State shipyards and public steelwork shops weld long flat seams and fillets in low-carbon plate. They need a self-propelled submerged arc welding tractor that runs on the plate, carries its own wire and flux, and works from their existing power sources. They buy by tender: bids are compared on ratings and on IEC 60974, and the yards' own fitters do repairs, so wearing parts must be replaceable with hand tools.

The floor is dusty with flux and crossed by cables. One person must be able to roll the tractor between seams, and a crane must be able to lift it loaded. Nothing the operator normally handles may be at arc voltage. A stop must cut arc and drives, and nothing may restart by itself.

It is a middle-priced product. The maker is a machine-building shop that cannot pay for press dies or die-casting dies at this volume, and fitters assemble each machine by hand.

| Need | Target or limit |
|---|---|
| Volume | 200 a year |
| Welding current | 1250 A, two 185 mm² leads with M12 lugs |
| Auxiliary supply | 42 V, 50 Hz; 400 W for the drives |
| Wire | 2 to 5 mm; 30 kg coil, bore 300 to 400 mm, up to 100 mm wide |
| Flux | 14 kg, at 1.5 kg/l |
| Wire feed | 12 to 330 m/h |
| Travel | 12 to 110 m/h, on slopes up to 3° |
| Adjustment while welding | at least 90 mm across the seam and in height |
| Seam position | ahead, or swung at least 80° to either side |
| Wire angle | 45° for fillets on either side; 15° each way along the seam |
| Contact tip to joint | 45 mm or less at those angles |
| Stability | 10° slope, any load and setting |
| Empty mass | 160 kg at most |
| Size, head ahead, without cables | 1500 x 800 x 1050 mm |

The designer's answer:

## What the plate and the wire ask

I budget 145 kg empty, so 189 kg with wire and flux. On 3°, with 3 % rolling resistance and 100 N of cable drag, travel needs 189 × 9.81 × (0.052 + 0.03) + 100 = 252 N. On 180 mm wheels that is 23 N·m.

The stiffest wire is 5 mm. At 500 MPa its full plastic moment is 5³/6 × 500 = 10.4 N·m. Each bend from a 150 mm coil radius costs 10,400/150 = 69 N, so four bends take about 280 N.

I take the head with full flux as 50 kg acting at the feed roll, 455 mm from the swivel axis. Tipping will decide the layout.

## Coil against head

| Choice | Taken | Alternative | Why it loses |
|---|---|---|---|
| Coil position | Behind the column, 317 mm back from its axis | Above the feed roll, 455 mm out | Head swung out, a full coil adds 91 N·m of tipping instead of 136 N·m of righting about the wheel line |
| Head adjustment | Crossed slides with Tr16 x 4 screws | Rack slides | The 490 N head runs down unless locked; the screw holds itself at friction above 0.09 |
| Travel reduction | Two worm stages, 28:1 and 30:1 | One 30:1 stage | The motor would need 1.5 N·m at about 100 rpm; 60 W at 3000 rpm gives 0.19 N·m |
| Insulation | At the feed bracket and roll | Between head and slide | Motor housing, gearbox and hopper would all be live |

The carriage has a 375 mm wheelbase and 290 mm track. A 15.88 mm deck carries the pedestal. With half the weight on each of two wheels, 927 N acts 36 mm outside the bearing; bending in the 20 mm axle and its 17 mm wheel seat stays below 60 MPa, keyseats included.

The column is a 55 x 7.5 tube. Its 223 N·m over 11,760 mm³ gives 19 MPa above the socket, and it weighs 3.7 kg less than a solid bar. Beam, slide block and control-box arm have separate clamps on it.

## Reaching the joint

Each slide travels 100 mm on two 20 mm rods. Taking the head's 490 N at 0.3 m from the upright rods gives 150 N·m. Over bushes 109 mm apart, that is about 1.4 kN shared by two rods, or 1.4 MPa per bush.

The tip hangs 334 mm below the tilt axis and runs from 19 to 119 mm above the plate. The wire lies 98 mm to one side of that axis. Tilted 45° with the tip swinging under the gearbox, it hangs 334 × 0.707 + 98 × 0.707 = 305 mm down. Letting the beam, slide block and control-box arm down 22 mm on the column puts the tip 26 mm above the plate, 36 mm along the wire. Tilted the other way it hangs only 167 mm down, which suits raised work only. For work on the plate, a 220 mm torch extension comes in the box with a longer liner and flux hose, which together add 1.4 kg. It is turned from copper like the torch tube, screws in between tube and nozzle, and carries the flux collar. It goes on once the head is tilted or led, and comes off before the head is set upright, where the tip would hang 334 + 220 = 554 mm below an axis at most 453 mm high.

The swivel lever presses the journal's disc with about 3.5 kN at 50 mm radius. At friction 0.17 on two faces it holds 60 N·m. The head alone asks 39 N·m on a 10° slope.

Four M8 bolts clamp the tilt disc. At only 5 kN each they hold roughly 360 N·m, against 59 N·m from a 20 kg hopper at 0.3 m. For tilts over 10° toward the roll's side, the hopper swings ahead so that its hose still falls.

## Two drives, one gearbox casting

Both drives use the same housing, cover, bearings and 30-tooth worm wheel: 400 castings a year from one pattern.

| Axis | Needs | Gives |
|---|---|---|
| Travel | 23 N·m | 0.19 N·m × 840 × 0.52² = 43 N·m; 121 m/h |
| Wire feed | 280 N | 28 N·m at the roll, over 1 kN if its teeth grip; 371 m/h with 2 mm wire |

The worms' lead angle is 4.8°, so at standing friction above 0.08 they also hold the tractor. They would stop it being pushed, so a toothed clutch frees the rear axle. Its 24 teeth engage within 15°, or 24 mm of travel. The travel reducer rides on the axle, which keeps the clutch halves concentric; two rubber bushes in the deck take its torque.

The feed motor gives 250 W at 2500 rpm through a 32/62 spur pair and the worm. A toothed vee drives the wire. The pressure spring, 4 mm compressed at 293 N/mm, acts at 32 mm against the roller's 36 mm: 1040 N on the wire.

## Pieces and processes at 200 a year

| Pieces | Material | Process and what it asks |
|---|---|---|
| Channels, deck, end plates | S235 | Laser or plasma cutting; 8 mm inside bends on the channels |
| Gearbox housings | A356 | Sand casting, then milling; 1.5° draft, cavity open to one side |
| Wheels, tyres | Cast iron, NBR | Sand casting and turning; moulded tyres bonded on |
| Worms | 16MnCr5 | Turning, case hardening, ground journals, polished flanks |
| Axles, travel hub | C45 | Turning, ground seats |
| Column | S235 | Precision tube, ground because the clamps allow only 0.05 mm over 55 |
| Slide bases, saddles | 6061-T6 | Sawn channel and bar, milled; ends square to align the rods |
| Slide rods, nuts | Hardened shaft steel, phosphor bronze | Turning |
| Hopper | DC01, 0.91 mm | Rolled shell, spun cone and collar, welded |
| Torch tube, extension, tip; torch clamp | Copper; brass C360 | Turning; milling |
| Insulators | Phenolic laminate | Turning, milling, sawing |
| Cassette arms | S235 | Laser cutting and bending |
| Control box | DC01 | Laser cutting and bending |

Motors, worm wheels, bearings, seals, knobs, connectors, warning labels and fasteners are bought.

## Current, cables and stopping

Two leads end on a copper terminal under the gearbox and motor. Two 185 mm² jumpers loop from there to a bar on the torch clamp, so the torch can lean along the seam. Current density is 1250/370 = 3.4 A/mm². Laminate insulates the bracket, roll and cassette; a laminate guard covers the chassis front, which a led-back torch can meet.

Leads and supply cable hang in bights for the swivel. The motor and pointer plugs cannot enter each other's sockets. The mains switch and stop button sit in series with a latch relay that feeds the stop and weld relays; restarting needs both the green key and the start button.

## Assembly and service

The two reducers are built as separate units. Fitters hang the travel unit under the deck, then add axles, channels, end plates and wheels. Column, slides, head, torch, hopper, cassette and control box follow. The tip and wire liner drop out through the nozzle. With the bottom cover, a dust cap and one rear wheel off, the 63 mm travel motor comes out through a 70 mm window.

## Check against the brief

The model below still lacks the outriggers, swivel catch and ballast called for here, which must share the 13.6 kg that the torch extension leaves under the mass limit; without them it can't be released. The extension with its liner and hose, the slide wipers, the knob stops and the cable ramp are still to be drawn too.

| Target | Verdict |
|---|---|
| 200 a year | Met: no press or die-casting dies |
| 1250 A | Conductors sized; joint and tip heating to be tested |
| 42 V, 400 W | Motors take 48 × 8.2 = 394 W at rated load, but their current limits allow 48 × 10.2 = 490 W: missed until the controller caps both together; the total with losses in the electronics is to be tested. The buyer must also tell us whether the yards' sources have the enable and current signals that the main plug needs |
| Wire and coil | Met: pins adjust for 296 to 442 mm bore and are 118 mm long |
| 14 kg flux | About 9.4 l below the sieve for the 9.3 l needed; with so little to spare, filling without levelling is to be tested |
| Feed and travel speed | Top speeds met; 12 m/h, at about 80 and 300 motor rpm, to be tested |
| 3° slope | Torque met; grip of the two driven wheels with an empty coil to be tested. They must pass on 159 × 9.81 × 0.082 + 100 = 228 N, so the load on them has to be worked out with the ballast |
| Slide adjustment | Met: 100 mm each |
| Swing | Met: 90° each way |
| 45° fillets | Met on one side with the head ahead; the other waits for the extension, which isn't in the model yet. On the first the torch reaches without the extension, once the beam, slide block and control-box arm are let down 22 mm. On the other its tip would stay 334 + 19 − 167 = 186 mm above the plate, and the tractor would have to be turned round; the 220 mm extension brings it down to 186 − 220 × 0.707 = 30 mm, 43 mm along the wire. With the head swung right out, the extended torch also reaches the plate led 45° outward; missed inward, where the lead stops at 30°, and the buyer is to be asked whether that will do |
| 15° along seam | Met: tip within 39 mm of the plate with the head ahead; swung right out, the beam, slide block and control-box arm must first be let down 22 mm |
| 10° stability | Missed in some settings |
| Mass | Met as modelled, at 145 kg, or 146.4 kg with the torch extension; open until the outriggers, catch and ballast are weighed |
| Size | Met: about 1350 mm long with the hopper ahead, 650 mm wide with it aside and the cross slide run out, 915 mm high; the folded outriggers must keep within 800 mm |
| Hand rolling | Met on clear plate: about 56 N on level plate, clutch out, or 156 N with the cables dragging. Missed across a 23 mm lead, where an axle's 927 N asks 927 × 64.3/78.5 = 759 N; a cable ramp has to be added |
| Flux dust | Gearboxes are sealed, but slide rods and screws run open; wipers have to be added |
| Crane lift | M12 eye rated 340 kg; hanging attitude to be tested |
| Arc voltage, stop and restart | Knobs are plastic and the stop circuit is provided, but coil, cassette frame, terminal, feed bracket and torch are live and exposed while welding, as is usual on such tractors. They may be handled only with the welding current off, and labels on the cassette's spindle block and beside the feed bracket say so; unless the buyer agrees to this, covers must be fitted. IEC 60974 tests to be done |
| Hand-tool repair | Met for tip and liner; the travel motor's worm is pressed into its bearing against an anvil, so refitting by hand is to be tested. Slide nuts and rod bushes are pressed in too, so spare saddles must come with them fitted |
| Middle price | Not costed |

Stability is the main trade-off. With an empty coil, full flux and the head swung out, about 152 N·m of tipping (50 kg at 310 mm) faces 155 N·m of righting (109 kg at 145 mm) on level plate. With tilt and lead added, I estimate that it tips there. Even fully loaded, the worst setting stands about 9°. I keep the reach and narrow track, so the carriage needs a wheeled swing-out outrigger on each side, and a catch that holds the head near straight ahead until the outrigger is out. Their reach and the catch's angle have to be worked out for 10° at every load and setting, and they will take up plate beside the seam. They don't help over the front wheels: the 20 kg hopper, swung 120 mm ahead, moves the centre of mass 20 × 120/159 = 15 mm forward. At an estimated height of 370 mm that costs about 2°, which ballast at the rear must win back; its mass and place have to be worked out together with the outriggers. Trials until then follow an operating rule: with a full hopper, bring the head upright and within 20° of straight ahead, the hopper beside it, before the coil runs out. The estimate there is 11°, still to be tested.

The pressure and straightening knobs have no outward stops, so they can be unscrewed completely; stops must be designed before release.

design.py (build123d, millimetres) builds the pieces and their assembly, and ends with product, the parts list, where each made piece names the folder of its shop programs. Part 1 of 6:

FILE: design.py
"""Submerged arc welding tractor."""
import functools
import math

from build123d import *


def polar(radius, angle, *rest):
    return (radius * math.cos(math.radians(angle)), radius * math.sin(math.radians(angle)), *rest)


def ring_of(radius, count, first=0, *rest):
    return [polar(radius, first + k * 360 / count, *rest) for k in range(count)]


def grid(xs, ys, *zs):
    return [(x, y, z) for x in xs for y in ys for z in zs[0]] if zs else [(x, y) for x in xs for y in ys]


def both(size):
    return (-size, size)


# Stock
GAUGE_22, GAUGE_20, GAUGE_16, GAUGE_14, GAUGE_11 = 0.76, 0.91, 1.52, 1.9, 3.04
PLATE_5, PLATE_6, PLATE_8, PLATE_10, PLATE_13, PLATE_16 = 4.76, 6.35, 7.94, 9.53, 12.7, 15.88
LAMINATE = 3
LEAD_IN = 0.5  # chamfer on seats, spigots and shaft ends
EDGE_BREAK = 0.5  # milled on the outline of plates that are too large to tumble.
PRESS = 0.05  # interference between two made pieces
DOWEL_FIT = 0.02  # a hole that holds a dowel is reamed this much under it
SEAT = 0.01  # k6 bearing seats stand over their nominal size
HOUSED = 0.02  # N7 bearing bores stand under theirs
PUSH_ON = 0.1  # a plastic cap or plug stands this much over its hole

# ISO metric screws
PITCH = {3: 0.5, 4: 0.7, 5: 0.8, 6: 1, 8: 1.25, 10: 1.5, 12: 1.75, 16: 2}
CLEAR = {3: 3.4, 4: 4.5, 5: 5.5, 6: 6.6, 8: 9, 10: 11, 12: 13.5, 16: 17.5}
CAP_HEAD = {5: 8.5, 6: 10, 8: 13, 10: 16}
HEX_KEY = {4: 3, 5: 4, 6: 5, 8: 6, 10: 8}
SMALL_KEY = {4: 2.5, 5: 3, 6: 4, 8: 5}
HEXAGON = {6: (10, 4, 5.2), 8: (13, 5.3, 6.8), 10: (16, 6.4, 8.4), 12: (18, 7.5, 10.8), 16: (24, 10, 14.8)}  # flats, head, nut
BUTTON_HEAD = {4: (7.6, 2.2), 5: (9.5, 2.75), 6: (10.5, 3.3), 8: (14, 4.4)}
SUNK_HEAD = 2.24  # ISO 10642: head across, in thread diameters

X, Y, Z = Vector(1, 0, 0), Vector(0, 1, 0), Vector(0, 0, 1)
UPRIGHT = Plane(origin=(0, 0, 0), x_dir=X, z_dir=Y)
CUT = Mode.SUBTRACT

# Worm reducer, 30:1, one size for travel and wire feed. z is the output axis, the worm lies along x.
WORM_MODULE, WORM_D, WORM_LONG, WHEEL_TEETH, WHEEL_WIDE = 2, 24, 36, 30, 18
WORM_CENTRES = (WORM_D + WORM_MODULE * WHEEL_TEETH) / 2
WORM_JOURNAL, WORM_NECK, WORM_SPAN = 12, 18, 50
WORM_BEARING, TAIL_BEARING = (12, 32, 10), (15, 35, 11)  # the front bearing passes freely through the seat of the tail bearing
CASE_END, CASE_TOP, CASE_BOTTOM, CASE_HALF = 66, 48, -70, 39
CASE_ROOM = (-48, 48, -62, 38)
CASE_ROOM_DEEP, CAST_DRAFT = 58, 1.5
BOSS_D, BOSS_END = 72, 62
OUTPUT_D, OUTPUT_COLLAR = 35, 40
OUTPUT_SEAT = OUTPUT_D + SEAT
OUTPUT_BEARING = (35, 55, 10)
OUTPUT_SEAL = (35, 47, 7)
NEAR_BEARING_Z, FAR_BEARING_Z = 41, -41
COVER_T, COVER_SPIGOT = 10, 8
HUB_END, FEED_SHAFT_END = -CASE_HALF - COVER_T - 1, FAR_BEARING_Z - 2
CASE_POST_X, CASE_FOOT_Z = 57, 22
COVER_SCREWS = grid(both(CASE_POST_X), (22, -25))
COVER_DOWELS = grid(both(CASE_POST_X), [0])
PORT_X, PORT_Z, FILL_PLUG = 30, -20, (10, 1, 8, 14, 3)  # DIN 908: thread, pitch, length, collar and its height
BREATHER, BREATHER_HOLE = (17, 19, 26), 16  # hexagon, neck and height
RATING_PLATE, RATING_SCREWS, RATING_AT = (44, 38), both(17), (21, 14)
CASE_FEET = grid(both(CASE_POST_X), [CASE_BOTTOM], both(CASE_FOOT_Z))
CASE_TOP_HOLES = grid(both(CASE_POST_X), [CASE_TOP], both(CASE_FOOT_Z))
CASE_END_HOLES = grid((-63, 38), both(32))
CASE_DOWELS = [(38, 0), (-8, 32)]
CASE_SIDE_HOLES = [(CASE_POST_X, -24), (CASE_POST_X, -42)]
BOSS_SCREWS = ring_of(30, 3, 72)
WORM_CAP_D, WORM_CAP_T, WORM_CAP_SCREW = 55, 5, 23
WHEEL_KEY = (8, 7, 18, 4)
LEAD_STOP_R, LEAD_STOP_ANGLE, LEAD_STOP_D, LEAD_STOP_DEEP = 54, -115, 12, 11
TERMINAL_POST_AT = (37, 29)

# Carriage
WHEELBASE, TRACK, WHEEL_D, TYRE_WIDE, TYRE_T = 375, 290, 180, 32, 11
AXLE_Z = WHEEL_D / 2
CHASSIS_FRONT, CHASSIS_REAR, CHASSIS_BOTTOM = -307, 279, 38
CHASSIS_TOP = AXLE_Z - CASE_BOTTOM
CHASSIS_HALF = 100
CHANNEL_LIP, CHANNEL_BEND = 38, 8
DECK_FRONT = -64
DECK_TOP = CHASSIS_TOP + PLATE_16
LIP_SCREW_Y = 74
DECK_SCREWS = grid((-48, 50, 150, 240), both(LIP_SCREW_Y))
FRONT_COVER_SCREWS = grid((-272, -111, -76), both(LIP_SCREW_Y))
BOTTOM_COVER_SCREWS = grid((-272, -14, 244), both(LIP_SCREW_Y))
POST_SIDE, POST_LONG = 20, 90
POST_Z = (CHASSIS_BOTTOM + CHASSIS_TOP) / 2
POST_XS = (CHASSIS_FRONT + POST_SIDE / 2, CHASSIS_REAR - POST_SIDE / 2)
POST_Y = CHASSIS_HALF - PLATE_6 - POST_SIDE / 2
POST_SIDE_SCREWS, POST_END_SCREWS = both(31), both(16)
END_PLATE_OVER = 2
GUARD_OVER, GUARD_BOLT = 3, (8, 10)  # the guard's edges stand over the front plate's at the sides and the top.
WHEEL_HUB_D, WHEEL_HUB_IN, WHEEL_HUB_OUT, WHEEL_RIM_BORE, WHEEL_WEB, WHEEL_RIBS = 38, -23, 8, 138, (-8, -2), 6
WHEEL_STEP = (130, 10)
AXLE_D, AXLE_SEAT, AXLE_HALF, SHOULDER_EDGE = 20, 17, 149, 0.2
AXLE_JOURNAL = AXLE_D + SEAT
AXLE_SHOULDER = TRACK / 2 + WHEEL_HUB_IN
AXLE_KEY, DOG_KEY = (5, 5, 22, 3), (6, 6, 25, 3.5)
AXLE_BEARING = (20, 47, 14)
AXLE_PILOT, AXLE_BOSS, AXLE_FLANGE, AXLE_FLANGE_T, AXLE_BEARING_Z = 40, 58, 84, 6, 2
AXLE_SCREWS = ring_of(35.5, 3, 90)
HANDLE_D, HANDLE_LONG, HANDLE_RISE, HANDLE_FOOT = 22, 534, 45, (238, 131)
HANDLE_PLATE = [(278, 58, 4), (278, 157), (253, 180, 3), (222, 148, 4), (222, 124, 4), (240, 108, 4), (254, 58, 4)]
GRIP_D, GRIP_BORE, GRIP_LONG, GRIP_FINGERS = 28, 21.4, 110, (24, 44, 64, 84)
LEAD_D, SUPPLY_D, LEAD_CLAMP_X, LEAD_CLAMP_Y, LEAD_CLAMP = 23, 15, 268, -42, (108, 21, 20)
LEAD_SEATS, LEAD_GRIP, LEAD_CLAMP_SCREWS = {-25: LEAD_D, 0: LEAD_D, 25: SUPPLY_D}, 0.8, both(46)
REAR_GLAND = (-32, 54)
CABLE_POST_AT, CABLE_POST_TURN, CABLE_POST = (76, -22), 80, (12, 38)

# Travel drive: motor, 28:1 worm, the 30:1 reducer and a toothed clutch on the rear axle.
# The reducer rides on the axle, on two bushes in its hub, so that the clutch's halves have one centre. Two rubber bushes in the deck take its torque.
REDUCER_Y, REDUCER_FLOAT = 12, 2
HUB_BUSH = (20.05, 23, 20)
TORQUE_BUSH = (8.1, 11, 20, 17, 1)  # bore, inner sleeve, outside, length, and how far the inner sleeve stands out
TORQUE_BUSHES = [(WHEELBASE / 2 - CASE_POST_X, REDUCER_Y + z) for z in both(CASE_FOOT_Z)]
DECK_RECESS = (WHEELBASE / 2 - CASE_END - 12, WHEELBASE / 2 + CASE_END + 10, REDUCER_Y - CASE_HALF - 4, REDUCER_Y + CASE_HALF + COVER_T + 4, 10)
FIRST_MODULE, FIRST_D, FIRST_LONG, FIRST_TEETH, FIRST_WIDE = 1.25, 15, 16, 28, 10
FIRST_X = 106
FIRST_Y = (FIRST_D + FIRST_MODULE * FIRST_TEETH) / 2 - WORM_CENTRES
FIRST_PIN = FIRST_X - FIRST_WIDE
FIRST_HALF, FIRST_FLANGE, FIRST_END, FIRST_POCKET = 25, 8, 137, 41
FIRST_BEARING, FIRST_BEARING_Z = (6, 19, 6), -19
ANVIL_HOLE, SEALING_CAP = 12, (4.5, 1)  # an anvil backs the inner ring through this hole as the worm is pressed in
TRAVEL_MOTOR_D, TRAVEL_MOTOR_LONG, TRAVEL_SHAFT, TRAVEL_PIN_Z = 63, 76, 6, 15
TRAVEL_MOTOR_SCREWS = [(18, 18), (18, -18), (-18, 18)]
MOTOR_WINDOW_AT, MOTOR_WINDOW, MOTOR_CAP_HIGH = (WHEELBASE / 2 - FIRST_X, AXLE_Z - FIRST_Y), 70, 18  # in the far channel: with that wheel off, the motor comes out here.
DOGS, DOG_GAP, DOG_POINT, DOG_HIGH, DOG_DEEP, DOG_THROW = 24, 2.4, 0.8, 6, 5, 6.2  # straight flanks, pointed ends
DOG_ROOT = BOSS_END + 1
HUB_TIPS, HUB_GAPS, SLEEVE_TIPS, SLEEVE_GAPS = 34.6, 31.8, 32, 34.8  # circles through the tips, and through the middles of the gaps' round floors
SLEEVE_BORE, SLEEVE_CUP, SLEEVE_FLANGE_D, SLEEVE_FLANGE, SLEEVE_LONG = 20.08, 42, 60, (12.8, 16.5), 30
SLEEVE_Z = DOG_ROOT + DOG_HIGH - DOG_DEEP - REDUCER_Y
CLUTCH_SPRING = (37, 42, 22.5)
DOG_KEY_Z = SLEEVE_Z + 19
CLIP_Z = SLEEVE_Z + SLEEVE_FLANGE[1] + CLUTCH_SPRING[2] + GAUGE_14
FORK_BACK, FORK_REACH, FORK_HUB, FORK_SWING = 51.5, 48, 19.6, 7.5
FORK = [(-8, FORK_HUB / 2, 2), (12, FORK_HUB / 2, 6), (30, 35, 12), (70, 35, 12), (98, 12, 8), (117, 12, 2)]
FORK_WINDOW, FORK_PIN, FORK_PIN_Y, FORK_PIN_OUT = (-1, 14, SLEEVE_CUP + 1), (5, 12), 26.5, 3.5
FORK_PIVOT, FORK_BRACKET = (6, 20, 5, 9.5), (25, 40, 39)
SHIFTER_D, SHIFTER_COLLAR, SHIFTER_LONG, SHIFTER_CRANK, SHIFTER_PIN, SHIFTER_PIN_IN = 16, 28, 15, 7, (8, 24), 11
SHIFTER_Y = SHIFTER_PIN[0] / 2 + 0.1 - FORK_BACK - SHIFTER_CRANK
SHIFTER_BUSH = (16, 22, 16, 28, 3)
SHIFTER_FLAT = 5
LEVER_LONG, LEVER_STOP_R, LEVER_STOP_D, LEVER_SWING = 80, 21, 6, 190

# Column. In its frame the head points to -x; the machine stands swivelled by SWIVEL.
COLUMN_X, COLUMN_D, COLUMN_TOP, SWIVEL, SWIVEL_RANGE = -10, 55, 572, 35, 90
PEDESTAL_D, PEDESTAL_HIGH, FOOT_D, FOOT_T = 104, 62, 156, 18
PEDESTAL_TOP = DECK_TOP + PEDESTAL_HIGH
PEDESTAL_PILOT, PEDESTAL_SCREWS = 25, ring_of(43, 4, 45)
JOURNAL_D, JOURNAL_DEEP, SOCKET_DEEP, SWIVEL_DISC, SWIVEL_DISC_T = 68, 52, 44, 116, 11
COLUMN_PIN, COLUMN_PIN_Z = (10, 60), -24
COLUMN_FOOT = PEDESTAL_TOP - SOCKET_DEEP
COLUMN_WALL = 7.5
PLUG_LONG, PLUG_PLAY, PLUG_SUNK, PLUG_BOSS = 18, 0.4, 0.2, (22, 4)  # the weld lies round the boss, below the column's end.
SWIVEL_RING_T, SWIVEL_PLAY, CLAMP_GAP = 19, 0.1, 0.5
SWIVEL_LEVER_AT, SWIVEL_LEVER_STUD = polar(50, -25), 10
FOOT_BOLTS = ring_of(68, 6, -40)
STOP_D, STOP_LONG, STOP_OUT, SWIVEL_STOP_R = 8, 16, 4, 50
COLUMN_CAP_D, COLUMN_CAP_T = 68, PLATE_8
EYE = (54, 30, 53, 30)  # DIN 580 M12: ring, bore, height, collar
BLOCK_FRONT, BLOCK_REAR, BLOCK_NEAR, BLOCK_FAR, BLOCK_WEB = -68, 50, -62, 58, -44
BLOCK_TOP, BLOCK_BOTTOM, BLOCK_WEB_BOTTOM = 480, 410, 366
BLOCK_WALL, BLOCK_LAND, POCKET_CORNER = 8, 22, 10  # left round the pocket, and for each row of the slide's screws.
PINCH_X, PINCH_Y, PINCH_ZS, SLIT = 12, 43, (427, 460), 3
BEAM_SIDE, BEAM_Z, BEAM_LONG, COLLAR_HIGH, COLLAR_D, COLLAR_FACE = 60, 374, 290, 70, 80, 45
BEAM_WALL, BEAM_CORNER, BEAM_CAP = 5, 7.5, (5, 16, 2.5)  # the cap's head, shank and wall.
COLLAR_LUG, COLLAR_PINCH = (18, 60), 51
BRACE_D, BRACE_FOOT, BRACE_TOP_LONG = 34, (BLOCK_REAR + PLATE_10, -40, 454), 118
BRACE_PLATE, BRACE_SCREWS = (BLOCK_NEAR - 2, 32, BLOCK_BOTTOM, BLOCK_TOP + 6), [(-52, 418), (20, 418), (-10, 470), (20, 470)]
ARM_D, ARM_Z, ARM_TURN, ARM_MITRE, ARM_LONG = 30, 537, -10, -20, 248
SADDLE_HALF, SADDLE_HIGH, SADDLE_BOLT, ARM_SADDLE_X, BACK_SADDLE_X = 46, 36, 37, (12, 45), (-48, -20)
STUB_D, STUB_FLANGE, STUB_FLANGE_T = 25, 60, 8
STUB_BLOCK, STUB_PINCH = (-26, 32, 21, 20), 22
STUB_SCREWS = ring_of(24, 3, 90)

# Slides, both alike: x across, y out from the back, z along the travel toward the crank
SLIDE_Z, HEAD_Y, HEAD_Z = 423, -25, 412
SLIDE_HALF, SLIDE_TRAVEL, SLIDE_BACK, SLIDE_WALL, SLIDE_DEEP, SLIDE_END_T = 80, 100, 10, 12, 39, 16
SADDLE_LONG, SADDLE_FACE = 134, 53  # the face stands above the end plates and the screw bearings
SLIDE_INSIDE = (SADDLE_LONG + SLIDE_TRAVEL) / 2
SLIDE_OUTSIDE = SLIDE_INSIDE + SLIDE_END_T
ROD_D, ROD_X, ROD_Y = 20, 50, 26
ROD_BUSH = (20.05, 23, 25)
END_SCREWS = grid(both(SLIDE_HALF - SLIDE_WALL / 2), (8, 30))
END_DOWELS = grid(both(SLIDE_HALF - SLIDE_WALL / 2), [19])
SADDLE_SCREWS = grid(both(26), both(45))
BASE_SCREWS = [(z, x) for x, z in SADDLE_SCREWS]
TILT_DROP, TILT_SCREWS = 20, grid(both(26), both(38))  # the head hangs below the middle of its saddle: the tip runs from 19 to 119 above the plate.
SCREW_D, SCREW_LEAD, SCREW_ROOT, SCREW_JOURNAL = 16, 4, 11.5, 10  # Tr16 x 4
NUT_D, NUT_LONG, NUT_PRESS, NUT_MOUTH = 24, 32, 0.06, 2.5
DIAL_D, DIAL_T, DIAL_SPIGOT, DIAL_SCREWS = 52, 7, 16, ring_of(19, 4)
CRANK_HUB_D, CRANK_HUB_LONG, CRANK_PIN_Z, CRANK_ARM_Z = 18, 34, 9, 27
WAVE_WASHER, WAVE_GAP = (10.2, 16, 0.2), 0.8  # it presses with 30 N at this height, and keeps the crank where it is left.
CRANK_Z = SLIDE_OUTSIDE + DIAL_T + WAVE_GAP
CRANK_R, CRANK_ROD, CRANK_BEND, CRANK_UP, CRANK_GRIP = 56, 8, 10, 44, (19, 44)
CROSS_CRANK, LIFT_CRANK = 200, 80

# Head tilt and feed motor. In the head's frame x runs back along the motor from the feed roll, y up, z toward the roll.
ROLL_X = -455
TILT_D, TILT_T, TILT_RING_T, TILT_DISC, TILT_DISC_T, TILT_RANGE = 172, 13, 13, 138, 7, 45
TILT_BOLTS, TILT_STOP_R = ring_of(77, 4, 45), 60
TILT_PILOT = 40
TILT_FACE = BLOCK_FRONT - 2 * SADDLE_FACE - TILT_T - ROLL_X
BARREL_D, BARREL_WALL, BARREL_SPIGOT, BARREL_COLLAR, BARREL_COLLAR_X = 130, 4, 20, 136, 202
BARREL_SCREWS, BARREL_SCREW_Z = (60, 120, 240, 300), 12.5  # sunk flush, so that they pass under the tilt bolts.
SPUR_MODULE, PINION_TEETH, GEAR_TEETH, SPUR_X, SPUR_WIDE, SPUR_HUB, SPUR_PIN_X = 1, 32, 62, 75, 10, 67, 71
REDUCER_OUT = 21
SPUR_CASE_BACK, SPUR_CASE_END, SPUR_ROOM, SPUR_FLOOR = CASE_END + GAUGE_22, 92, 66, 88
MOTOR_FACE = SPUR_CASE_END + PLATE_13
BARREL_END = TILT_FACE - TILT_RING_T - 0.5
FLANGE_BOTTOM = -80
SPUR_CASE = [(FLANGE_BOTTOM, -BARREL_D / 2, 12), (BARREL_D / 2 - 2, -BARREL_D / 2, 12), (BARREL_D / 2 - 2, REDUCER_OUT + CASE_HALF, 4), (FLANGE_BOTTOM, REDUCER_OUT + CASE_HALF, 4)]
FLANGE_SCREWS, FLANGE_BOLT = [(54, 53), (54, -53), (-63, -53)], (CASE_END_HOLES[1][0], REDUCER_OUT + CASE_END_HOLES[1][1])
SPUR_SUNK = [(y, REDUCER_OUT + z) for y, z in CASE_END_HOLES if z < 0]
SPUR_COUNTERED = (CASE_END_HOLES[3][0], REDUCER_OUT + CASE_END_HOLES[3][1])
GREASE_PLUGS, GREASE_PORT_DEEP = [(79, 18), (79, -WORM_CENTRES)], 8  # the lower port opens fully into the gear room
WARNING_LABEL, LABEL_Y = (20, 32, 0.2), 42  # above the upper grease plug, beside the live feed bracket
FEED_MOTOR_D, FEED_MOTOR_LONG, FEED_PILOT, FEED_SHAFT = 100, 140, 50, 12
FEED_MOTOR_SCREWS = ring_of(40, 4, 45)
BRUSH_X, BRUSH_FRAME, BRUSH_SEAT = 222, (34, 40, 9), 64.5
FRAME_SCREWS = grid(both(11.5), both(14.5))
MOTOR_GLAND_X, MOTOR_GLAND_TURN = 185, 20  # it leaves room for a key on the tilt bolts.

# Feed bracket and rollers, in the head's frame
WIRE_D, WIRE_X, WIRE_OUT = 4, -25, 98
REDUCER_FACE = REDUCER_OUT + CASE_HALF
BRACKET_BACK, BRACKET_FACE, BRACKET_BOTTOM = 68, 86, -113
INSULATOR_D, INSULATOR_FLANGE, RETAINER_D, BOSS_CAP_D = 78, 92, 84, 74
BRACKET = [(-28, 64, 4), (14, 64, 3), (14, 54, 4.2), (53, 54, 3), (53, -30, 3), (36, -32, 8), (24, -76, 20), (10, BRACKET_BOTTOM, 2), (-72, BRACKET_BOTTOM, 2), (-66, -84, 10), (-89.5, -75, 10),
           (-98.5, -45, 10), (-72, -38, 9), (-72, -13, 9), (-117, -10, 10), (-117, 18, 10), (-72, 21, 9), (-60, 52, 14), (-34, 54, 4.2)]
BRACKET_PINCH_X, BRACKET_SLIT_Y = 46, 2
LEAD_FORWARD, LEAD_BACK = 45, 30
ROLL_D, ROLL_WIDE, ROLL_SQUARE, SHAFT_SQUARE, ROLL_CAP_D, ROLL_CAP_T = 48, 16, 26, 17, 42, 4
ROLL_MODULE, ROLL_TEETH, VEE_FLOOR, ROLLER_VEE = 0.8, 58, 0.4, 2  # a toothed vee of 90 degrees in the roll, and plain ones in the straightening rollers, hold the wire in line.
VEE_SEAT = round(WIRE_D / math.sqrt(2), 2)
ROLL_BACK = WIRE_OUT - ROLL_WIDE / 2
ARM_ROLLER, FIXED_ROLLER = (15, 35, 11), (20, 42, 12)
PRESSURE_PIVOT, PRESSURE_ROLLER = (-43, 36), (WIRE_X - WIRE_D / 2 - ARM_ROLLER[1] / 2, 0)
STRAIGHT_PIVOT, STRAIGHT_ROLLER = (-44, -88), (WIRE_X - VEE_SEAT + ROLLER_VEE - ARM_ROLLER[1] / 2, -50)
FIXED_ROLLER_AT = (WIRE_X + VEE_SEAT - ROLLER_VEE + FIXED_ROLLER[1] / 2, -84)
ARM_PLAY = 0.3  # end play of each arm on its shoulder bolt.
ARM_BACK, ARM_PLATE, ARM_PIVOT_D, ARM_HUB_D = BRACKET_FACE + ARM_PLAY, (104, 111), 10, 20
ROLLER_SPIGOT, ROLLER_SHIM = 14, (14.1, 20, 0.5)
PRESSURE_ARM = [(-60, 47, 14), (-31, 47, 11), (-31, -18, 10), (-76, -18, 2), (-76, 22, 30)]
PRESSURE_LUG = [(-76, -18, 2), (-63, -18, 2), (-63, 18, 2), (-76, 18, 2)]
STRAIGHT_ARM = [(-76, -38, 2), (-31, -38, 4), (-31, -100, 11), (-54, -100, 10), (-64, -77, 30)]
STRAIGHT_LUG = [(-76, -38, 2), (-66, -38, 2), (-61, -62, 2), (-66.6, -68.6)]
POST_D, POST_SPIGOT, POST_TOP, POST_FLAT = 18, 14, 108, 5.5  # the flat lets the spring back off, for threading 5 mm wire
PRESSURE_POST, STRAIGHT_POST, STRAIGHT_TILT = (-103.5, 4), (-81.6, -56.4), 17
PRESSURE_SPRING, SPRING_FLOOR, CUP_T = (10, 20, 21), -67, 2.5  # ISO 10243 die spring, 25 free: 1000 N on the wire, 1600 N screwed right in
KNOB_D, KNOB_HIGH, KNOB_NECK, KNOB_STUD, KNOB_FLUTES, KNOB_CAP = 50, 24, 4, 25, 12, 34

# Torch: z up on the wire, at the head's heights
TORCH_D, TORCH_BORE, TORCH_TOP, TORCH_BOTTOM = 32, 16, -114, -282
CLAMP_X, CLAMP_BOTTOM, CAP_TOP, CLAMP_BOLT_X, CLAMP_BOLT_Z = (-40, 36), -175, -123, 25, -148
CLAMP_SCREWS, CLAMP_SCREW_Y, CLAMP_COUNTER = both(13), 21, (14, 9)
JUMPER_BAR, JUMPER_BAR_SCREWS, JUMPER_BOLTS = (12, 60, 104), grid([15], (-127, -164)), grid([88], (-129, -161))
NOZZLE_D, NOZZLE_LONG, NOZZLE_SCREWS, TIP_D, TIP_OUT, TIP_SHANK = 35, 37, (-12, -24), 18, 15, 12
INLET_LONG, LINER_D, LINER_BORE, LINER_SEAT, LINER_ENDS = 20, 11, WIRE_D + 1, 8, (TORCH_BOTTOM - 6, TORCH_TOP - 12.5)
POINTER_X, POINTER_Z, POINTER_BAR, POINTER_BOLT = -113, -188, (-131, 33, 21, 20), -55
POINTER_D, POINTER_BUSH, POINTER_TURN = 16, 24, -SWIVEL
POINTER_STEP, POINTER_GAP = (-30, 18), (-95, -24, 5)
TORCH_COLLAR_D, TORCH_COLLAR_Z, TORCH_KNOB_Z, TORCH_KNOB_TURN = 48, (-282, -224), -242, -72
TORCH_SLOT, TORCH_SLOT_TURN = (7.5, 24), -68
SPOUT_D, SPOUT_R, SPOUT_TURN, SPOUT_MOUTH, SPOUT_Z = 22, 39, 80, 120, (-312, -236)

# Welding current terminal
TERMINAL_X, TERMINAL_Y, TERMINAL_T = (48, 150), (-168, -98), 12
HANGER = [(47.5, -15, 3), (68, -15, 3), (68, -60), (107, -100, 6), (107, -121, 6), (47.5, -121, 4)]
HANGER_BOLTS, TERMINAL_BOLT, LUG_BOLTS = [(60, -108), (94, -108)], (93, -145), [(135, -114), (135, -150)]
TERMINAL_FACE, TERMINAL_STRIP = REDUCER_FACE - LAMINATE, (48.5, 110)
TERMINAL_BUSH = (16, 21, 2)  # body, flange and its thickness
LUG_PALM, LUG_T, LUG_LONG, LUG_CRIMPS, JUMPER_OFFSET, JUMPER_LUG_LONG = 30, 5, 66, (36, 52), 32, 50
LUG_AXIS, LUG_BOOT, BOOT_WALL, BOOT_SHRINK = LEAD_D / 2 + 1.9, (44, 74), 2.5, 2.2
JUMPER_BEND, JUMPER_CENTRE = 95, (66, -182)  # the loops bend on 3.5 diameters or more from upright forward, and on about three at full back lead.
TERMINAL_POST_D, TERMINAL_POST_SCREW = 28, -148
TERMINAL_POST_BORE, TERMINAL_POST_HEAD = 17, -95
TERMINAL_POST_OUT = REDUCER_OUT + TERMINAL_POST_AT[1]

# Flux hopper: z up at the head's heights, its bracket toward -y
HOPPER_ROD_X, HOPPER_ROD_D, HOPPER_ROD_TOP, HOPPER_REACH, HOPPER_TURN, HOPPER_SWING = -21, 22, 278, 136, 6, (-35, 100)
HOPPER_PLATE, HOPPER_SOCKET = (-69, CASE_END - 0.5, -56, 20), (30, 34)
HOPPER_D, HOPPER_NECK, HOPPER_Z, HOPPER_SHOULDER, HOPPER_TOP = 200, 180, (152, 392), 418, 441
HOPPER_T = GAUGE_20
CONE_BOTTOM, CONE_KNEE, FLUX_BORE = 60, 143, 20
SIEVE_HOLE, SIEVE_PITCH, SIEVE_OPEN, SIEVE_DEEP = 6, 10, 83, 24
SIEVE_RIM = 186
PAD_Z, PAD_ANGLE, PAD_CORNER = (166, 342), 44, 8
HOPPER_CLAMP_Z, HOPPER_CLAMP, HOPPER_BOLT_X, HOPPER_LUG_HIGH = 239, (27, 19, 30), 19, 64
GATE_D, GATE_Z, GATE_HIGH, OUTLET_T, GATE_SCREWS = 60, 36, 34, 8, ring_of(24, 4, 45)
BLADE_HALF, BLADE_TRAVEL, BLADE_PLAY, HOSE_D, HOSE_TAIL = 13, 24, 0.3, 27, 26
PLUNGER_X, PLUNGER_LONG, PLUNGER_BALL = -24, 14, 3.5

# Wire guide, in the head's frame
WIRE_POST_X, WIRE_POST_OUT, WIRE_POST_D, WIRE_POST_Y, WIRE_POST_SCREWS = 141, 85, 20, (-46, 342), (16, -34)
WIRE_ROD_D, WIRE_ROD_Y, POST_COLLAR_HIGH = 14, (250, 374), 16
GUIDE_ROLLERS, GUIDE_ROLLER_D, GUIDE_ROLLER_WIDE = [(136, 412), (152, 386)], 29, 13
GUIDE_FLOOR_D, GUIDE_GROOVE = 25, 5.6  # room for 5 mm wire.

# Cassette: z along its spindle, away from the arms. At any swivel the arms pass inside the handles, and the wire guide stands on the coil's side of them
REEL_CENTRE, REEL_TURN, REEL_LEAN = (327, -7, 638), 10, 17
REEL_FIRST, REEL_ARMS = 108, 3
REEL_R, REEL_ROOT, REEL_WIDE, REEL_LIP, REEL_BEND = 284, 46, (50, 23), 19, 3.5
REEL_SLOT, REEL_SLOT_HEAD, REEL_PIN_R, REEL_PIN, FINGER_LONG = (133, 206), (6, 26), 183, (30, 118), 64
REEL_DISC_D, REEL_SCREWS = 190, [(60, 0), (84, 0)]
REEL_HUB_D, REEL_HUB_Z, REEL_BUSH = 50, (-21, 62), (25.15, 32, 25)  # laminate bushes and washers insulate the live coil.
SPINDLE_D, SPINDLE_BLOCK, SPINDLE_BLOCK_Z, BRAKE_T = 25, 46, (-70, -25), 4
BRAKE_SPRING = (27, 35, 26)
BRAKE_SEAT = REEL_HUB_Z[1] + BRAKE_T + BRAKE_SPRING[2] + 3

# Control box: x to the right, y up, z toward the operator, from the middle of the panel's back
BOX_W, BOX_H, BOX_D, BOX_LIP, BOX_BEND, BOX_RETURN = 300, 214, 126, 4, 2, 14
BOX_TURN, BOX_STUB = 8, (-7, -41)
BOX_SIDE_SCREWS = (-22, -BOX_D + 24)
PANEL_SCREWS = grid(both(BOX_W / 2 - 9), (-92, 0, 92))
DISPLAYS, DISPLAY = [(x, 66) for x in (-100, -30, 40)], (62, 30)
POTS, POT_KNOB, TICKS, TICK = [(x, 12) for x in (-100, -30, 40)], 20, 11, (13, 18)
KEYS = {"blue": [(128, 50), (128, 28), (-55, -60), (4, -42), (-13, -60), (21, -60), (4, -78), (46, -60), (66, -60), (86, -60)], "yellow": [(128, 72)], "green": [(-78, -60)]}
POT_SHAFT, POT_FLAT, POT_GRIP = 6, 1.5, 0.03
KEY_SIDE = 10
LAMPS = [(107, 72), (107, 50), (107, 28), (-95, -60), (-37, -60), (46, -38), (66, -38), (86, -38)]
WELD_BUTTONS, JOG_BUTTON, MAINS_SWITCH, MAINS_LAMP = [(-118, -50), (-118, -73)], (117, -80), (108, -47), (110, -17)
BUTTON_HOLE, SWITCH_HOLE, LAMP_HOLE = 12, 6, 8
STOP_AT, STOP_HOLE = (-16, -58), 16
SMALL_HOLE, MOTOR_HOLE = 16, 20  # GX16 and GX20; no plug fits another's socket
SOCKETS = {"Small": (-42, -104), "Feed": (-5, -104), "Travel": (32, -104)}
MAIN_SOCKET, MAIN_HOLE = (74, -88), 27
POINTER_LEAD_D, MOTOR_LEAD_D = 7, 10
CLINCH_NUT, DOUBLER = (4, 5.4, 0.9, 7.9, 2), (100, 76)
BOARD_T, STANDOFF = 1.6, 12
PANEL_BOARD = [(-104, -92), (97, -92), (97, 8), (135, 8), (135, 98), (-135, 98), (-135, -26), (-104, -26)]
PANEL_BOARD_POSTS = [(-65, 91), (5, 91), (96, 91), (-126, 30), (-52, -16), (50, -16), (-68, -84), (76, -84), (84, 20)]
POWER_PLUGS = {"head": (-112, -70), "feed": (-72, -70), "travel": (-8, -70), "supply": (88, -70), "stop": (-22, 70), "ribbon": (-84, 70)}
PANEL_PLUGS = {"ribbon": (-30, 36), "weld": (-88, -34), "mains": (80, -14)}
POWER_BOARD, POWER_BOARD_Y, POWER_BOARD_POSTS = (276, 160), 8, grid((-131, 24, 131), both(73))

# Screws: standard, thread, length. Those on shafts, pivots and gearboxes go in with thread-locking compound
SCREWS = {
    "Cover screw": ("ISO10642", 6, 20), "Worm cap screw": ("ISO4762", 5, 16), "First case screw": ("ISO4762", 6, 20), "Travel motor screw": ("ISO4762", 5, 60),
    "Reducer screw": ("ISO7380", 8, 30), "Pedestal screw": ("ISO4762", 10, 30), "Sunk screw": ("ISO10642", 8, 25), "Housing screw": ("ISO4762", 6, 12),
    "Post screw": ("ISO7380", 8, 20), "Handle screw": ("ISO7380", 8, 30), "Front plate bolt": ("ISO10642", 8, 25), "End bolt": ("ISO4017", 8, 20),
    "Front cover screw": ("ISO7380", 6, 10), "Small cover screw": ("ISO7380", 5, 8), "Lead clamp screw": ("ISO4762", 8, 55), "Washer screw": ("ISO7380", 6, 12),
    "Swivel bolt": ("ISO4017", 8, 35), "Collar screw": ("ISO4762", 8, 35), "Block screw": ("ISO4762", 10, 55), "Plate screw": ("ISO4762", 8, 20),
    "Saddle screw": ("ISO4762", 8, 100), "Stub screw": ("ISO4762", 8, 40), "Base screw": ("ISO10642", 8, 20), "Slide end screw": ("ISO4762", 6, 30),
    "Dial screw": ("ISO10642", 5, 16), "Tilt bolt": ("ISO4762", 8, 25), "Barrel screw": ("ISO10642", 8, 16), "Spur case screw": ("ISO4762", 6, 30),
    "Flange screw": ("ISO4762", 8, 25), "Flange bolt": ("ISO4762", 6, 50), "Grease plug": ("ISO7380", 6, 6), "Boss screw": ("ISO7380", 4, 12),
    "Bracket screw": ("ISO4762", 6, 65), "Roller bolt": ("ISO4017", 8, 35), "Torch clamp screw": ("ISO4762", 8, 65), "Torch cap screw": ("ISO4762", 8, 25),
    "Tip screw": ("ISO7380", 5, 12), "Pointer bolt": ("ISO4017", 8, 45), "Hanger screw": ("ISO10642", 6, 16), "Terminal screw": ("ISO10642", 6, 35),
    "Jumper bolt": ("ISO4017", 16, 40), "Lug bolt": ("ISO4017", 12, 20), "Deck screw": ("ISO10642", 6, 25), "Hopper screw": ("ISO4762", 8, 50),
    "Gate screw": ("ISO4762", 5, 20), "Wire post screw": ("ISO4762", 6, 30), "Post collar screw": ("ISO4762", 5, 16), "Reel arm bolt": ("ISO4017", 8, 12),
    "Reel pin bolt": ("ISO4017", 10, 20), "Finger bolt": ("ISO4017", 10, 25), "Box screw": ("ISO7045", 4, 6), "Board screw": ("ISO7045", 3, 6),
    "Doubler screw": ("ISO7380", 5, 12), "Terminal post screw": ("ISO4762", 8, 40), "Sunk case screw": ("ISO10642", 6, 35),
    "Lead bolt": ("ISO4017", 12, 35), "Frame screw": ("ISO7045", 3, 8),
}
DOWELS = {"Case dowel": (5, 16), "Stop pin": (STOP_D, STOP_LONG), "Lever stop": (LEVER_STOP_D, 16), "Shifter pin": SHIFTER_PIN, "Fork pin": FORK_PIN}
SPRING_PINS = {"Gear pin": (4, 20), "Worm pin": (2, 10), "Crank pin": (4, 18), "Column pin": COLUMN_PIN, "Rod pin": (6, 30), "Spindle pin": (6, 40)}
KEYS_6885 = {"Wheel key": WHEEL_KEY, "Axle key": AXLE_KEY, "Dog key": DOG_KEY}
BEARINGS = {"Axle": ("6204", AXLE_BEARING), "Output": ("6907", OUTPUT_BEARING), "Worm": ("6201", WORM_BEARING), "Tail": ("6202", TAIL_BEARING),
            "First": ("626", FIRST_BEARING), "Arm": ("6202", ARM_ROLLER), "Straightener": ("grooved", ARM_ROLLER), "Fixed": ("grooved", FIXED_ROLLER)}
WASHERS = {"Wheel washer": (8, 28, 3), "Rod washer": (6, 25, 1.5), "Large washer": (6, 18, 1.6), "Roller washer": (8, 24, 2), "Slot washer": (10, 30, 2.5), "Spring washer": (16, 50, 3)}
NUTS = {"Nut": 8, "Lug nut": 12, "Large nut": 16}
POST_WASHER, LUG_WASHER, BRAKE_NUT = (8.4, 16, 1.6), (13, 24, 2.5), (16, 19.6, 22.6, 19.2)
PIVOTS = {"Arm pivot": (ARM_PIVOT_D, 25, 8, 13), "Guide pivot": (8, 20, 6, 11), "Fork pivot": FORK_PIVOT}
PANEL_NUTS = {"Button nut": (BUTTON_HOLE, 14, 2.5), "Switch nut": (SWITCH_HOLE, 8, 2), "Lamp nut": (LAMP_HOLE, 10, 2), "Socket nut": (SMALL_HOLE, 19, 3),
              "Motor socket nut": (MOTOR_HOLE, 23, 3), "Main nut": (MAIN_HOLE, 32, 4)}


# ---------------------------------------------------------------- Features

FEATURES = {}


def piece(make):
    """Builds a piece once, and keeps its list of features on the function."""

    @functools.wraps(make)
    @functools.cache
    def built():
        FEATURES.clear()
        part = make()
        built.features = dict(FEATURES)
        return part

    return built


def note(kind, **sizes):
    FEATURES.setdefault(kind, []).append(sizes)


def later(kind, **sizes):
    """Notes a feature that is cut into the finished blank."""
    FEATURES.setdefault("blank", BuildPart._get_context().part)
    note(kind, **sizes)


def outline(corners):
    """A face through corners (x, y), or (x, y, radius) where they are round."""
    with BuildSketch(mode=Mode.PRIVATE) as sketch:
        with BuildLine():
            FilletPolyline(*[c[:2] for c in corners], radius=[c[2] if len(c) > 2 else 0 for c in corners], close=True)
        make_face()
    face = sketch.sketch.face()
    return face if face.normal_at().Z > 0 else -face


def panel(x0, x1, y0, y1, radius=0):
    return outline([(x0, y0, radius), (x1, y0, radius), (x1, y1, radius), (x0, y1, radius)])


def circle(d, at=(0, 0)):
    return Pos(*at) * Face(Wire.make_circle(d / 2))


def slot(start, end, width):
    a, b = Vector(*start), Vector(*end)
    with BuildSketch(mode=Mode.PRIVATE) as sketch:
        with Locations((a + b) / 2):
            SlotCenterToCenter((b - a).length, width, rotation=math.degrees(math.atan2((b - a).Y, (b - a).X)))
    return sketch.sketch.face()


def arc_slot(radius, first, last, width):
    with BuildSketch(mode=Mode.PRIVATE) as sketch:
        SlotArc(Edge.make_three_point_arc(*[polar(radius, a) for a in (first, (first + last) / 2, last)]), width)
    return sketch.sketch.face()


def sector(inner, outer, first, last):
    with BuildSketch(mode=Mode.PRIVATE) as sketch:
        with BuildLine():
            for radius in (inner, outer):
                ThreePointArc(*[polar(radius, a) for a in (first, (first + last) / 2, last)])
            for a in (first, last):
                Line(polar(inner, a), polar(outer, a))
        make_face()
    return sketch.sketch.face()


def blended(face, radius):
    """Rounds the inside corners of a face, for the cutter."""
    inside = lambda v: sum(face.is_inside(Vector(v) + Vector(p)) for p in ring_of(0.1, 24, 3)) > 13
    return face.fillet_2d(radius, [v for v in face.vertices() if inside(v)])


def prism(face, start, end, mode=Mode.ADD, plane=Plane.XY, taper=0):
    """Extrudes a face from start to end along the plane's normal."""
    placed = plane.offset(start) * face
    extrude(placed, abs(end - start), dir=plane.z_dir * math.copysign(1, end - start), mode=mode, taper=taper)


def block(x0, x1, y0, y1, z0, z1, mode=Mode.ADD):
    prism(panel(x0, x1, y0, y1), z0, z1, mode)


def section(steps):
    """Corners (radius, z) of a half section through steps (diameter, z), or (diameter, z, chamfer)."""
    points, corners = [Vector(s[0] / 2, s[1]) for s in steps], []
    for k, (step, p) in enumerate(zip(steps, points)):
        sides = (points[k - 1], points[(k + 1) % len(points)]) if len(step) > 2 else ()
        corners += [p + (q - p).normalized() * step[2] for q in sides] or [p]
    return [(round(c.X, 4), round(c.Y, 4)) for c in corners]


def revolved(steps, mode=Mode.ADD):
    revolve(Plane.XZ * outline(section(steps)), Axis.Z, mode=mode)


def turned(*steps):
    """The body of a turned piece, round the z axis."""
    revolved(steps)
    FEATURES.update(profile=section(steps), turned=BuildPart._get_context().part)


def threaded(d, start, end, pitch=None):
    note("threads", d=d, pitch=pitch or PITCH[d], start=start, end=end)


def drill_shape(steps, mouths, way):
    tool = Solid.revolve(Plane.XZ * outline([(d / 2, z) for d, z in steps]), 360, Axis.Z)
    add([Plane(m, z_dir=way).location * tool for m in mouths], mode=CUT)

def drilled(mouths, way, d, depth, blind=False, sink=0, counter=None, ream=False):
    """Holes from their mouths along way; sink is a countersink's diameter, counter a counterbore (diameter, depth)."""
    sink = sink or (d + 2 * LEAD_IN if ream else 0)
    later("holes", mouths=mouths, way=way, d=d, depth=depth, blind=blind, sink=sink, counter=counter, ream=ream)
    mouth = [(sink, 0), (d, (sink - d) / 2)] if sink else [(counter[0], 0), counter, (d, counter[1])] if counter else [(d, 0)]
    drill_shape([(0, 0), *mouth, (d, depth), (0, depth + 0.3 * d * blind)], mouths, way)


def sunk(mouths, way, m, depth):
    drilled(mouths, way, CLEAR[m], depth, sink=SUNK_HEAD * m)


def tapped(mouths, way, m, depth, blind=True, pitch=None):
    """Tapped holes; a blind one is drilled two pitches deeper."""
    pitch = pitch or PITCH[m]
    core, deep = round(m - pitch + 0.01, 1), depth + 2 * pitch * blind
    later("holes", mouths=mouths, way=way, d=core, depth=deep, blind=blind, tap=m, pitch=pitch, tap_depth=depth)
    drill_shape([(0, 0), (m, 0), (m, depth), *([(core, depth), (core, deep), (0, deep + 0.3 * core)] if blind else [(0, depth)])], mouths, way)


def bored(mouth, way, d, depth, chamfer=True):
    """A flat-bottomed seat with its lead-in."""
    later("seats", mouth=mouth, way=way, d=d, depth=depth, chamfer=chamfer)
    drill_shape([(0, 0), *([(d + 2 * LEAD_IN, 0), (d, LEAD_IN)] if chamfer else [(d, 0)]), (d, depth), (0, depth)], [mouth], way)


def spot_faced(mouth, way, d, depth):
    later("pockets", mouth=mouth, way=way, d=d, depth=depth)
    drill_shape([(0, 0), (d, 0), (d, depth), (0, depth)], [mouth], way)


def pierced(points, d, start, end, plane=Plane.XY):
    for at in points:
        prism(circle(d, at[:2]), start, end, CUT, plane)


def slit(x0, x1, y0, y1, z0, z1):
    later("slits", low=(x0, y0, z0), high=(x1, y1, z1))
    block(x0, x1, y0, y1, z0, z1, CUT)


def keyseat(d, z, key):
    """DIN 6885 seat on the +x side of a shaft, for key (width, height, length, depth)."""
    width, _, length, depth = key
    later("keyseats", d=d, z=z, width=width, length=length, depth=depth)
    prism(slot((0, z - (length - width) / 2), (0, z + (length - width) / 2), width), d / 2 - depth, d / 2 + 1, CUT, Plane.YZ)


def broached(start, end, **shape):
    later("broached", start=start, end=end, shape=shape)
    w = shape["w"] / 2
    prism(panel(0, shape["to"], -w, w) if shape["type"] == "keyway" else panel(-w, w, -w, w, shape["r"]), start, end, CUT)


def keyway(d, start, end, key):
    broached(start, end, type="keyway", w=key[0], to=d / 2 + key[1] - key[3] + 0.3)


def toothed(module, teeth, start, end, helix=0, backlash=0.15):
    """Involute teeth of 20 degrees in a turned blank; half way along, one tooth stands on +x."""
    later("teeth", module=module, teeth=teeth, start=start, end=end, helix=helix, backlash=backlash)
    pitch, angle = module * teeth / 2, math.radians(20)
    base, root, tip = pitch * math.cos(angle), pitch - 1.25 * module, pitch + module + 0.2
    involute = lambda a: math.tan(a) - a
    half = lambda r: math.degrees((math.pi * module - 2 * backlash) / (4 * pitch) + involute(angle) - involute(math.acos(min(1, base / r))))
    radii = [max(base, root) + (tip - max(base, root)) * (k / 4) ** 1.5 for k in range(5)]
    with BuildSketch(mode=Mode.PRIVATE) as gap:
        with BuildLine():
            flanks = [[polar(r, side * (180 / teeth - half(r))) for r in radii] for side in (-1, 1)]
            feet = [polar(root, side * (180 / teeth - half(root))) for side in (-1, 1)]
            for flank, foot in zip(flanks, feet):
                Spline(*flank)
                if root < base:
                    Line(foot, flank[0])
            Line(*feet)
            Line(flanks[0][-1], flanks[1][-1])
        make_face()
    length = end - start
    twist = math.degrees(length * math.tan(math.radians(helix)) / pitch)
    face = Pos(0, 0, start) * Rot(0, 0, 180 / teeth - twist / 2) * gap.sketch.face()
    cut = Solid.extrude_linear_with_rotation(face, (0, 0, start), (0, 0, length), twist) if helix else Solid.extrude(face, (0, 0, length))
    add([Rot(0, 0, k * 360 / teeth) * cut for k in range(teeth)], mode=CUT)


def helical(floor, crest, lead, tip, angle, start, end):
    """A right-hand groove from the diameter crest to floor, tip wide there. On +x it passes half a lead from z = 0."""
    later("helix", floor=floor, crest=crest, lead=lead, tip=tip, angle=angle, start=start, end=end)
    mouth = crest / 2 + math.copysign(0.2, crest - floor)
    wide = tip / 2 + abs(mouth - floor / 2) * math.tan(math.radians(angle / 2))
    face = Plane.XZ * outline([(floor / 2, -tip / 2), (mouth, -wide), (mouth, wide), (floor / 2, tip / 2)])
    turn = Solid.sweep(face, Wire([Edge.make_helix(lead, lead, floor / 2)]), is_frenet=True)
    for k in range(math.floor(start / lead) - 1, math.ceil(end / lead)):
        add(Pos(0, 0, (k + 0.5) * lead) * turn, mode=CUT, clean=False)


def flange(start, end, t, radius, leg, angle=90):
    """Bends a leg up from the edge start to end of a sheet on z = 0, whose metal lies to the left. Gives the leg's own plane."""
    a, b = Vector(*start), Vector(*end)
    along = (b - a).normalized()
    root = Plane(a, x_dir=along.cross(Z), z_dir=Z).location
    leg_frame = root * Pos(0, 0, t + radius) * Rot(0, -angle, 0) * Pos(0, 0, -t - radius)
    note("flanges", root=root, frame=leg_frame, length=(b - a).length, radius=radius, angle=angle, leg=leg)
    edge = Plane.YZ * panel(0, (b - a).length, 0, t)
    add(root * Solid.revolve(edge, angle, Axis((0, 0, t + radius), -Y)))
    add(leg_frame * Solid.extrude(edge, (leg, 0, 0)))
    return Plane(leg_frame)


def sawn(shape, length, start=Z, end=Z):
    """A length of stock along z; start and end are the normals of its cuts."""
    note("sawn", shape=shape, length=length, start=start, end=end)
    w, h, wall, r = shape.get("w"), shape.get("h"), shape.get("wall"), shape.get("r", 0)
    if shape["type"] == "polygon":
        face = outline(shape["outline"])
    elif "d" in shape:
        face = Face(Wire.make_circle(shape["d"] / 2), [Wire.make_circle(shape["d"] / 2 - wall)] if wall else [])
    else:
        inside = [panel(*both(w / 2 - wall), *both(h / 2 - wall), max(r - wall, 0)).outer_wire()] if wall else []
        face = Face(panel(*both(w / 2), *both(h / 2), r).outer_wire(), inside)
    prism(face, -100, length + 100)
    split(bisect_by=Plane((0, 0, 0), z_dir=start), keep=Keep.TOP)
    split(bisect_by=Plane((0, 0, length), z_dir=end), keep=Keep.BOTTOM)


def spun(mandrel, t):
    """A shell of sheet outside the mandrel's line (radius, z, corner radius)."""
    with BuildLine(mode=Mode.PRIVATE) as inside:
        FilletPolyline(*[c[:2] for c in mandrel], radius=[c[2] for c in mandrel[1:-1]])
    line = inside.wire()
    note("spun", line=line, t=t)
    revolve(Plane.XZ * Face(line.offset_2d(t, side=Side.RIGHT)), Axis.Z)


def facing(at, way, x=None):
    """A place at a point, with its z axis along way."""
    return Plane(at, x_dir=x, z_dir=way).location


def on(frame, points, way=Z, x=None):
    return [frame * facing(p, way, x) for p in points]


# ---------------------------------------------------------------- Standard parts


def shank(m, length, top=0):
    return [(m, top), (m, -length, min(0.6, 0.12 * m)), (0, -length)]


def hex_socket(flats, top, depth):
    prism(Face(Wire.make_polygon(ring_of(flats / math.sqrt(3), 6))), top - depth, top, CUT)


def hexagon(flats, start, end):
    prism(Face(Wire.make_polygon(ring_of(flats / math.sqrt(3), 6))), start, end)
    revolved([(flats, end), (1.3 * flats, end - 0.09 * flats), (1.3 * flats, end)], CUT)


@functools.cache
def cap_screw(m, length):
    with BuildPart() as part:
        revolved([(0, m), (CAP_HEAD[m], m, 0.09 * m), (CAP_HEAD[m], 0), *shank(m, length)])
        hex_socket(HEX_KEY[m], m, 0.55 * m)
    return part.part


@functools.cache
def hex_bolt(m, length):
    with BuildPart() as part:
        hexagon(HEXAGON[m][0], 0, HEXAGON[m][1])
        revolved([(0, 0), *shank(m, length)])
    return part.part


@functools.cache
def sunk_screw(m, length):
    with BuildPart() as part:
        revolved([(0, 0), (SUNK_HEAD * m, 0), *shank(m, length, -(SUNK_HEAD - 1) * m / 2)])
        hex_socket(SMALL_KEY[m], 0, 0.42 * m)
    return part.part


@functools.cache
def button_screw(m, length):
    across, high = BUTTON_HEAD[m]
    with BuildPart() as part:
        revolved([(0, high), (0.5 * across, high), (0.85 * across, 0.55 * high), (across, 0.15 * high), (across, 0), *shank(m, length)])
        hex_socket(SMALL_KEY[m], high, 0.6 * high)
    return part.part


@functools.cache
def pan_screw(m, length):
    across, high = {3: (5.6, 2.4), 4: (8, 3.1)}[m]
    with BuildPart() as part:
        revolved([(0, high), (across, high, 0.45 * high), (across, 0), *shank(m, length)])
        for w, h in ((0.45 * m, 0.11 * m), (0.11 * m, 0.45 * m)):
            block(-w, w, -h, h, 0.4 * high, high, CUT)
    return part.part


@functools.cache
def shoulder_screw(d, length, m, thread):
    """ISO 7379."""
    across, high = {6: (10, 4.5), 8: (13, 5.5), 10: (16, 7)}[d]
    with BuildPart() as part:
        revolved([(0, high), (across, high, 0.6), (across, 0), (d, 0), (d, -length), *shank(m, length + thread, -length)])
        hex_socket(d / 2, high, 0.6 * high)
    return part.part


@functools.cache
def nut(m, high=None):
    with BuildPart() as part:
        hexagon(HEXAGON[m][0], 0, high or HEXAGON[m][2])
        pierced([(0, 0)], m, 0, 2 * m)
    return part.part


@functools.cache
def lock_nut(m, high, collar, top):
    """ISO 7040."""
    with BuildPart() as part:
        add(nut(m))
        revolved([(m, HEXAGON[m][2]), (collar, HEXAGON[m][2]), (collar, high, (collar - top) / 2), (m, high)])
    return part.part


@functools.cache
def clinch_nut(m, shank_d, shank_long, body, high):
    with BuildPart() as part:
        revolved([(m, -shank_long), (shank_d, -shank_long), (shank_d, 0), (body, 0), (body, high), (m, high)])
    return part.part


@functools.cache
def sleeve(bore, outside, length, edge=0):
    """A washer, bush, seal, bearing ring or fitted spring."""
    edge = (edge,) if edge else ()
    with BuildPart() as part:
        revolved([(bore, 0), (outside, 0, *edge), (outside, length, *edge), (bore, length)])
    return part.part


def inner_ring(bore, outside, width):
    return sleeve(bore, bore + 0.32 * (outside - bore), width)


def outer_ring(bore, outside, width):
    return sleeve(bore + 0.32 * (outside - bore) + 0.2, outside, width, 0.3)


@functools.cache
def grooved_ring(bore, outside, width):
    with BuildPart() as part:
        add(outer_ring(bore, outside, width))
        revolved([(outside, width / 2 - ROLLER_VEE), (outside, width / 2 + ROLLER_VEE), (outside - 2 * ROLLER_VEE, width / 2)], CUT)
    return part.part


@functools.cache
def flanged_bush(bore, outside, length, across, t):
    with BuildPart() as part:
        revolved([(bore, t), (across, t), (across, 0), (outside, 0), (outside, t - length, 0.4), (bore, t - length)])
    return part.part


@functools.cache
def dowel(d, length):
    with BuildPart() as part:
        revolved([(0, 0), (d, 0, 0.1 * d), (d, length, 0.1 * d), (0, length)])
    return part.part


def spring_pin(d, length):
    return sleeve(0.6 * d, d, length, 0.08 * d)


@functools.cache
def parallel_key(width, high, length, _):
    with BuildPart() as part:
        prism(slot((-(length - width) / 2, 0), ((length - width) / 2, 0), width), 0, high)
    return part.part


def circlip(groove=19, t=1.2, lug=4, wide=2.6, gap=3.6):
    """DIN 471, for a shaft of 20."""
    inner, across = groove / 2, (gap + lug) / 2
    with BuildPart() as ring:
        with BuildSketch() as flat:
            with Locations((0, 0.2 * wide)):
                Circle(inner + 0.8 * wide)
            with Locations((-across, -0.6 * inner), (across, -0.6 * inner)):
                Rectangle(lug, inner + lug, align=(Align.CENTER, Align.MAX))
            Circle(inner + lug, mode=Mode.INTERSECT)
            Circle(inner, mode=CUT)
            Rectangle(gap, inner + 2 * lug, align=(Align.CENTER, Align.MAX), mode=CUT)
            fillet(flat.vertices(), 0.15 * wide)
            with Locations([(x, -math.sqrt((inner + lug - 2) ** 2 - across**2)) for x in both(across)]):
                Circle(1, mode=CUT)
        extrude(amount=t)
    return ring.part


def key_place(d, z, key):
    return facing((d / 2 - key[3], 0, z), X, Z)


def pin_place(z, length):
    return facing((-length / 2, 0, z), X)


# ---------------------------------------------------------------- Worm reducer


def worm_thread(module, d, length):
    helical(d - 2.5 * module, d + 2 * module, math.pi * module, round(0.68 * module, 1), 40, -length / 2, length / 2)


def throated(module, teeth, worm_d, wide, backlash):
    """Hollows a blank's rim round a right-hand worm, and cuts the gaps that its thread rolls out. On z = 0, one tooth stands on +x."""
    pitch, worm, slope = module * teeth / 2, worm_d / 2, math.tan(math.radians(20))
    centres = pitch + worm

    def flank(radius, root, z, side):
        angles = []
        for k in range(-20, 21):
            roll = math.acos(root / radius) * k / 20
            reach = centres - radius * math.cos(roll)
            thread = module / 2 * math.atan2(z, reach) + side * (math.pi * module / 4 + backlash / 2 - (math.hypot(reach, z) - worm) * slope)
            angles.append(roll + (thread - radius * math.sin(roll)) / pitch)
        return polar(radius, math.degrees(max(angles) if side > 0 else min(angles)), z)

    def gap(z):
        root = centres - math.sqrt((worm + 1.25 * module) ** 2 - z**2)
        top = min(root + 2.55 * module, pitch + 1.75 * module)
        sides = [[flank(root + (top - root) * (k / 5) ** 1.3, root, z, side) for k in range(6)] for side in (-1, 1)]
        return Wire([*[Edge.make_spline([Vector(p) for p in side]) for side in sides], *[Edge.make_line(sides[0][k], sides[1][k]) for k in (0, -1)]])

    Torus(centres, worm - module, mode=CUT)
    cut = Solid.make_loft([gap(k * (wide / 2 + 0.1) / 3) for k in range(-3, 4)])
    add([Rot(0, 0, (k + 0.5) * 360 / teeth) * cut for k in range(teeth)], mode=CUT)


def housing_room():
    """Hollows the housing as cast, and gives the height of its floor."""
    floor = CASE_ROOM_DEEP - CASE_HALF
    prism(panel(*CASE_ROOM, 8), -CASE_HALF, floor, CUT, taper=CAST_DRAFT)
    fillet(faces().filter_by(Plane.XY).filter_by_position(Axis.Z, floor - 0.1, floor + 0.1).edges(), 3)
    return floor
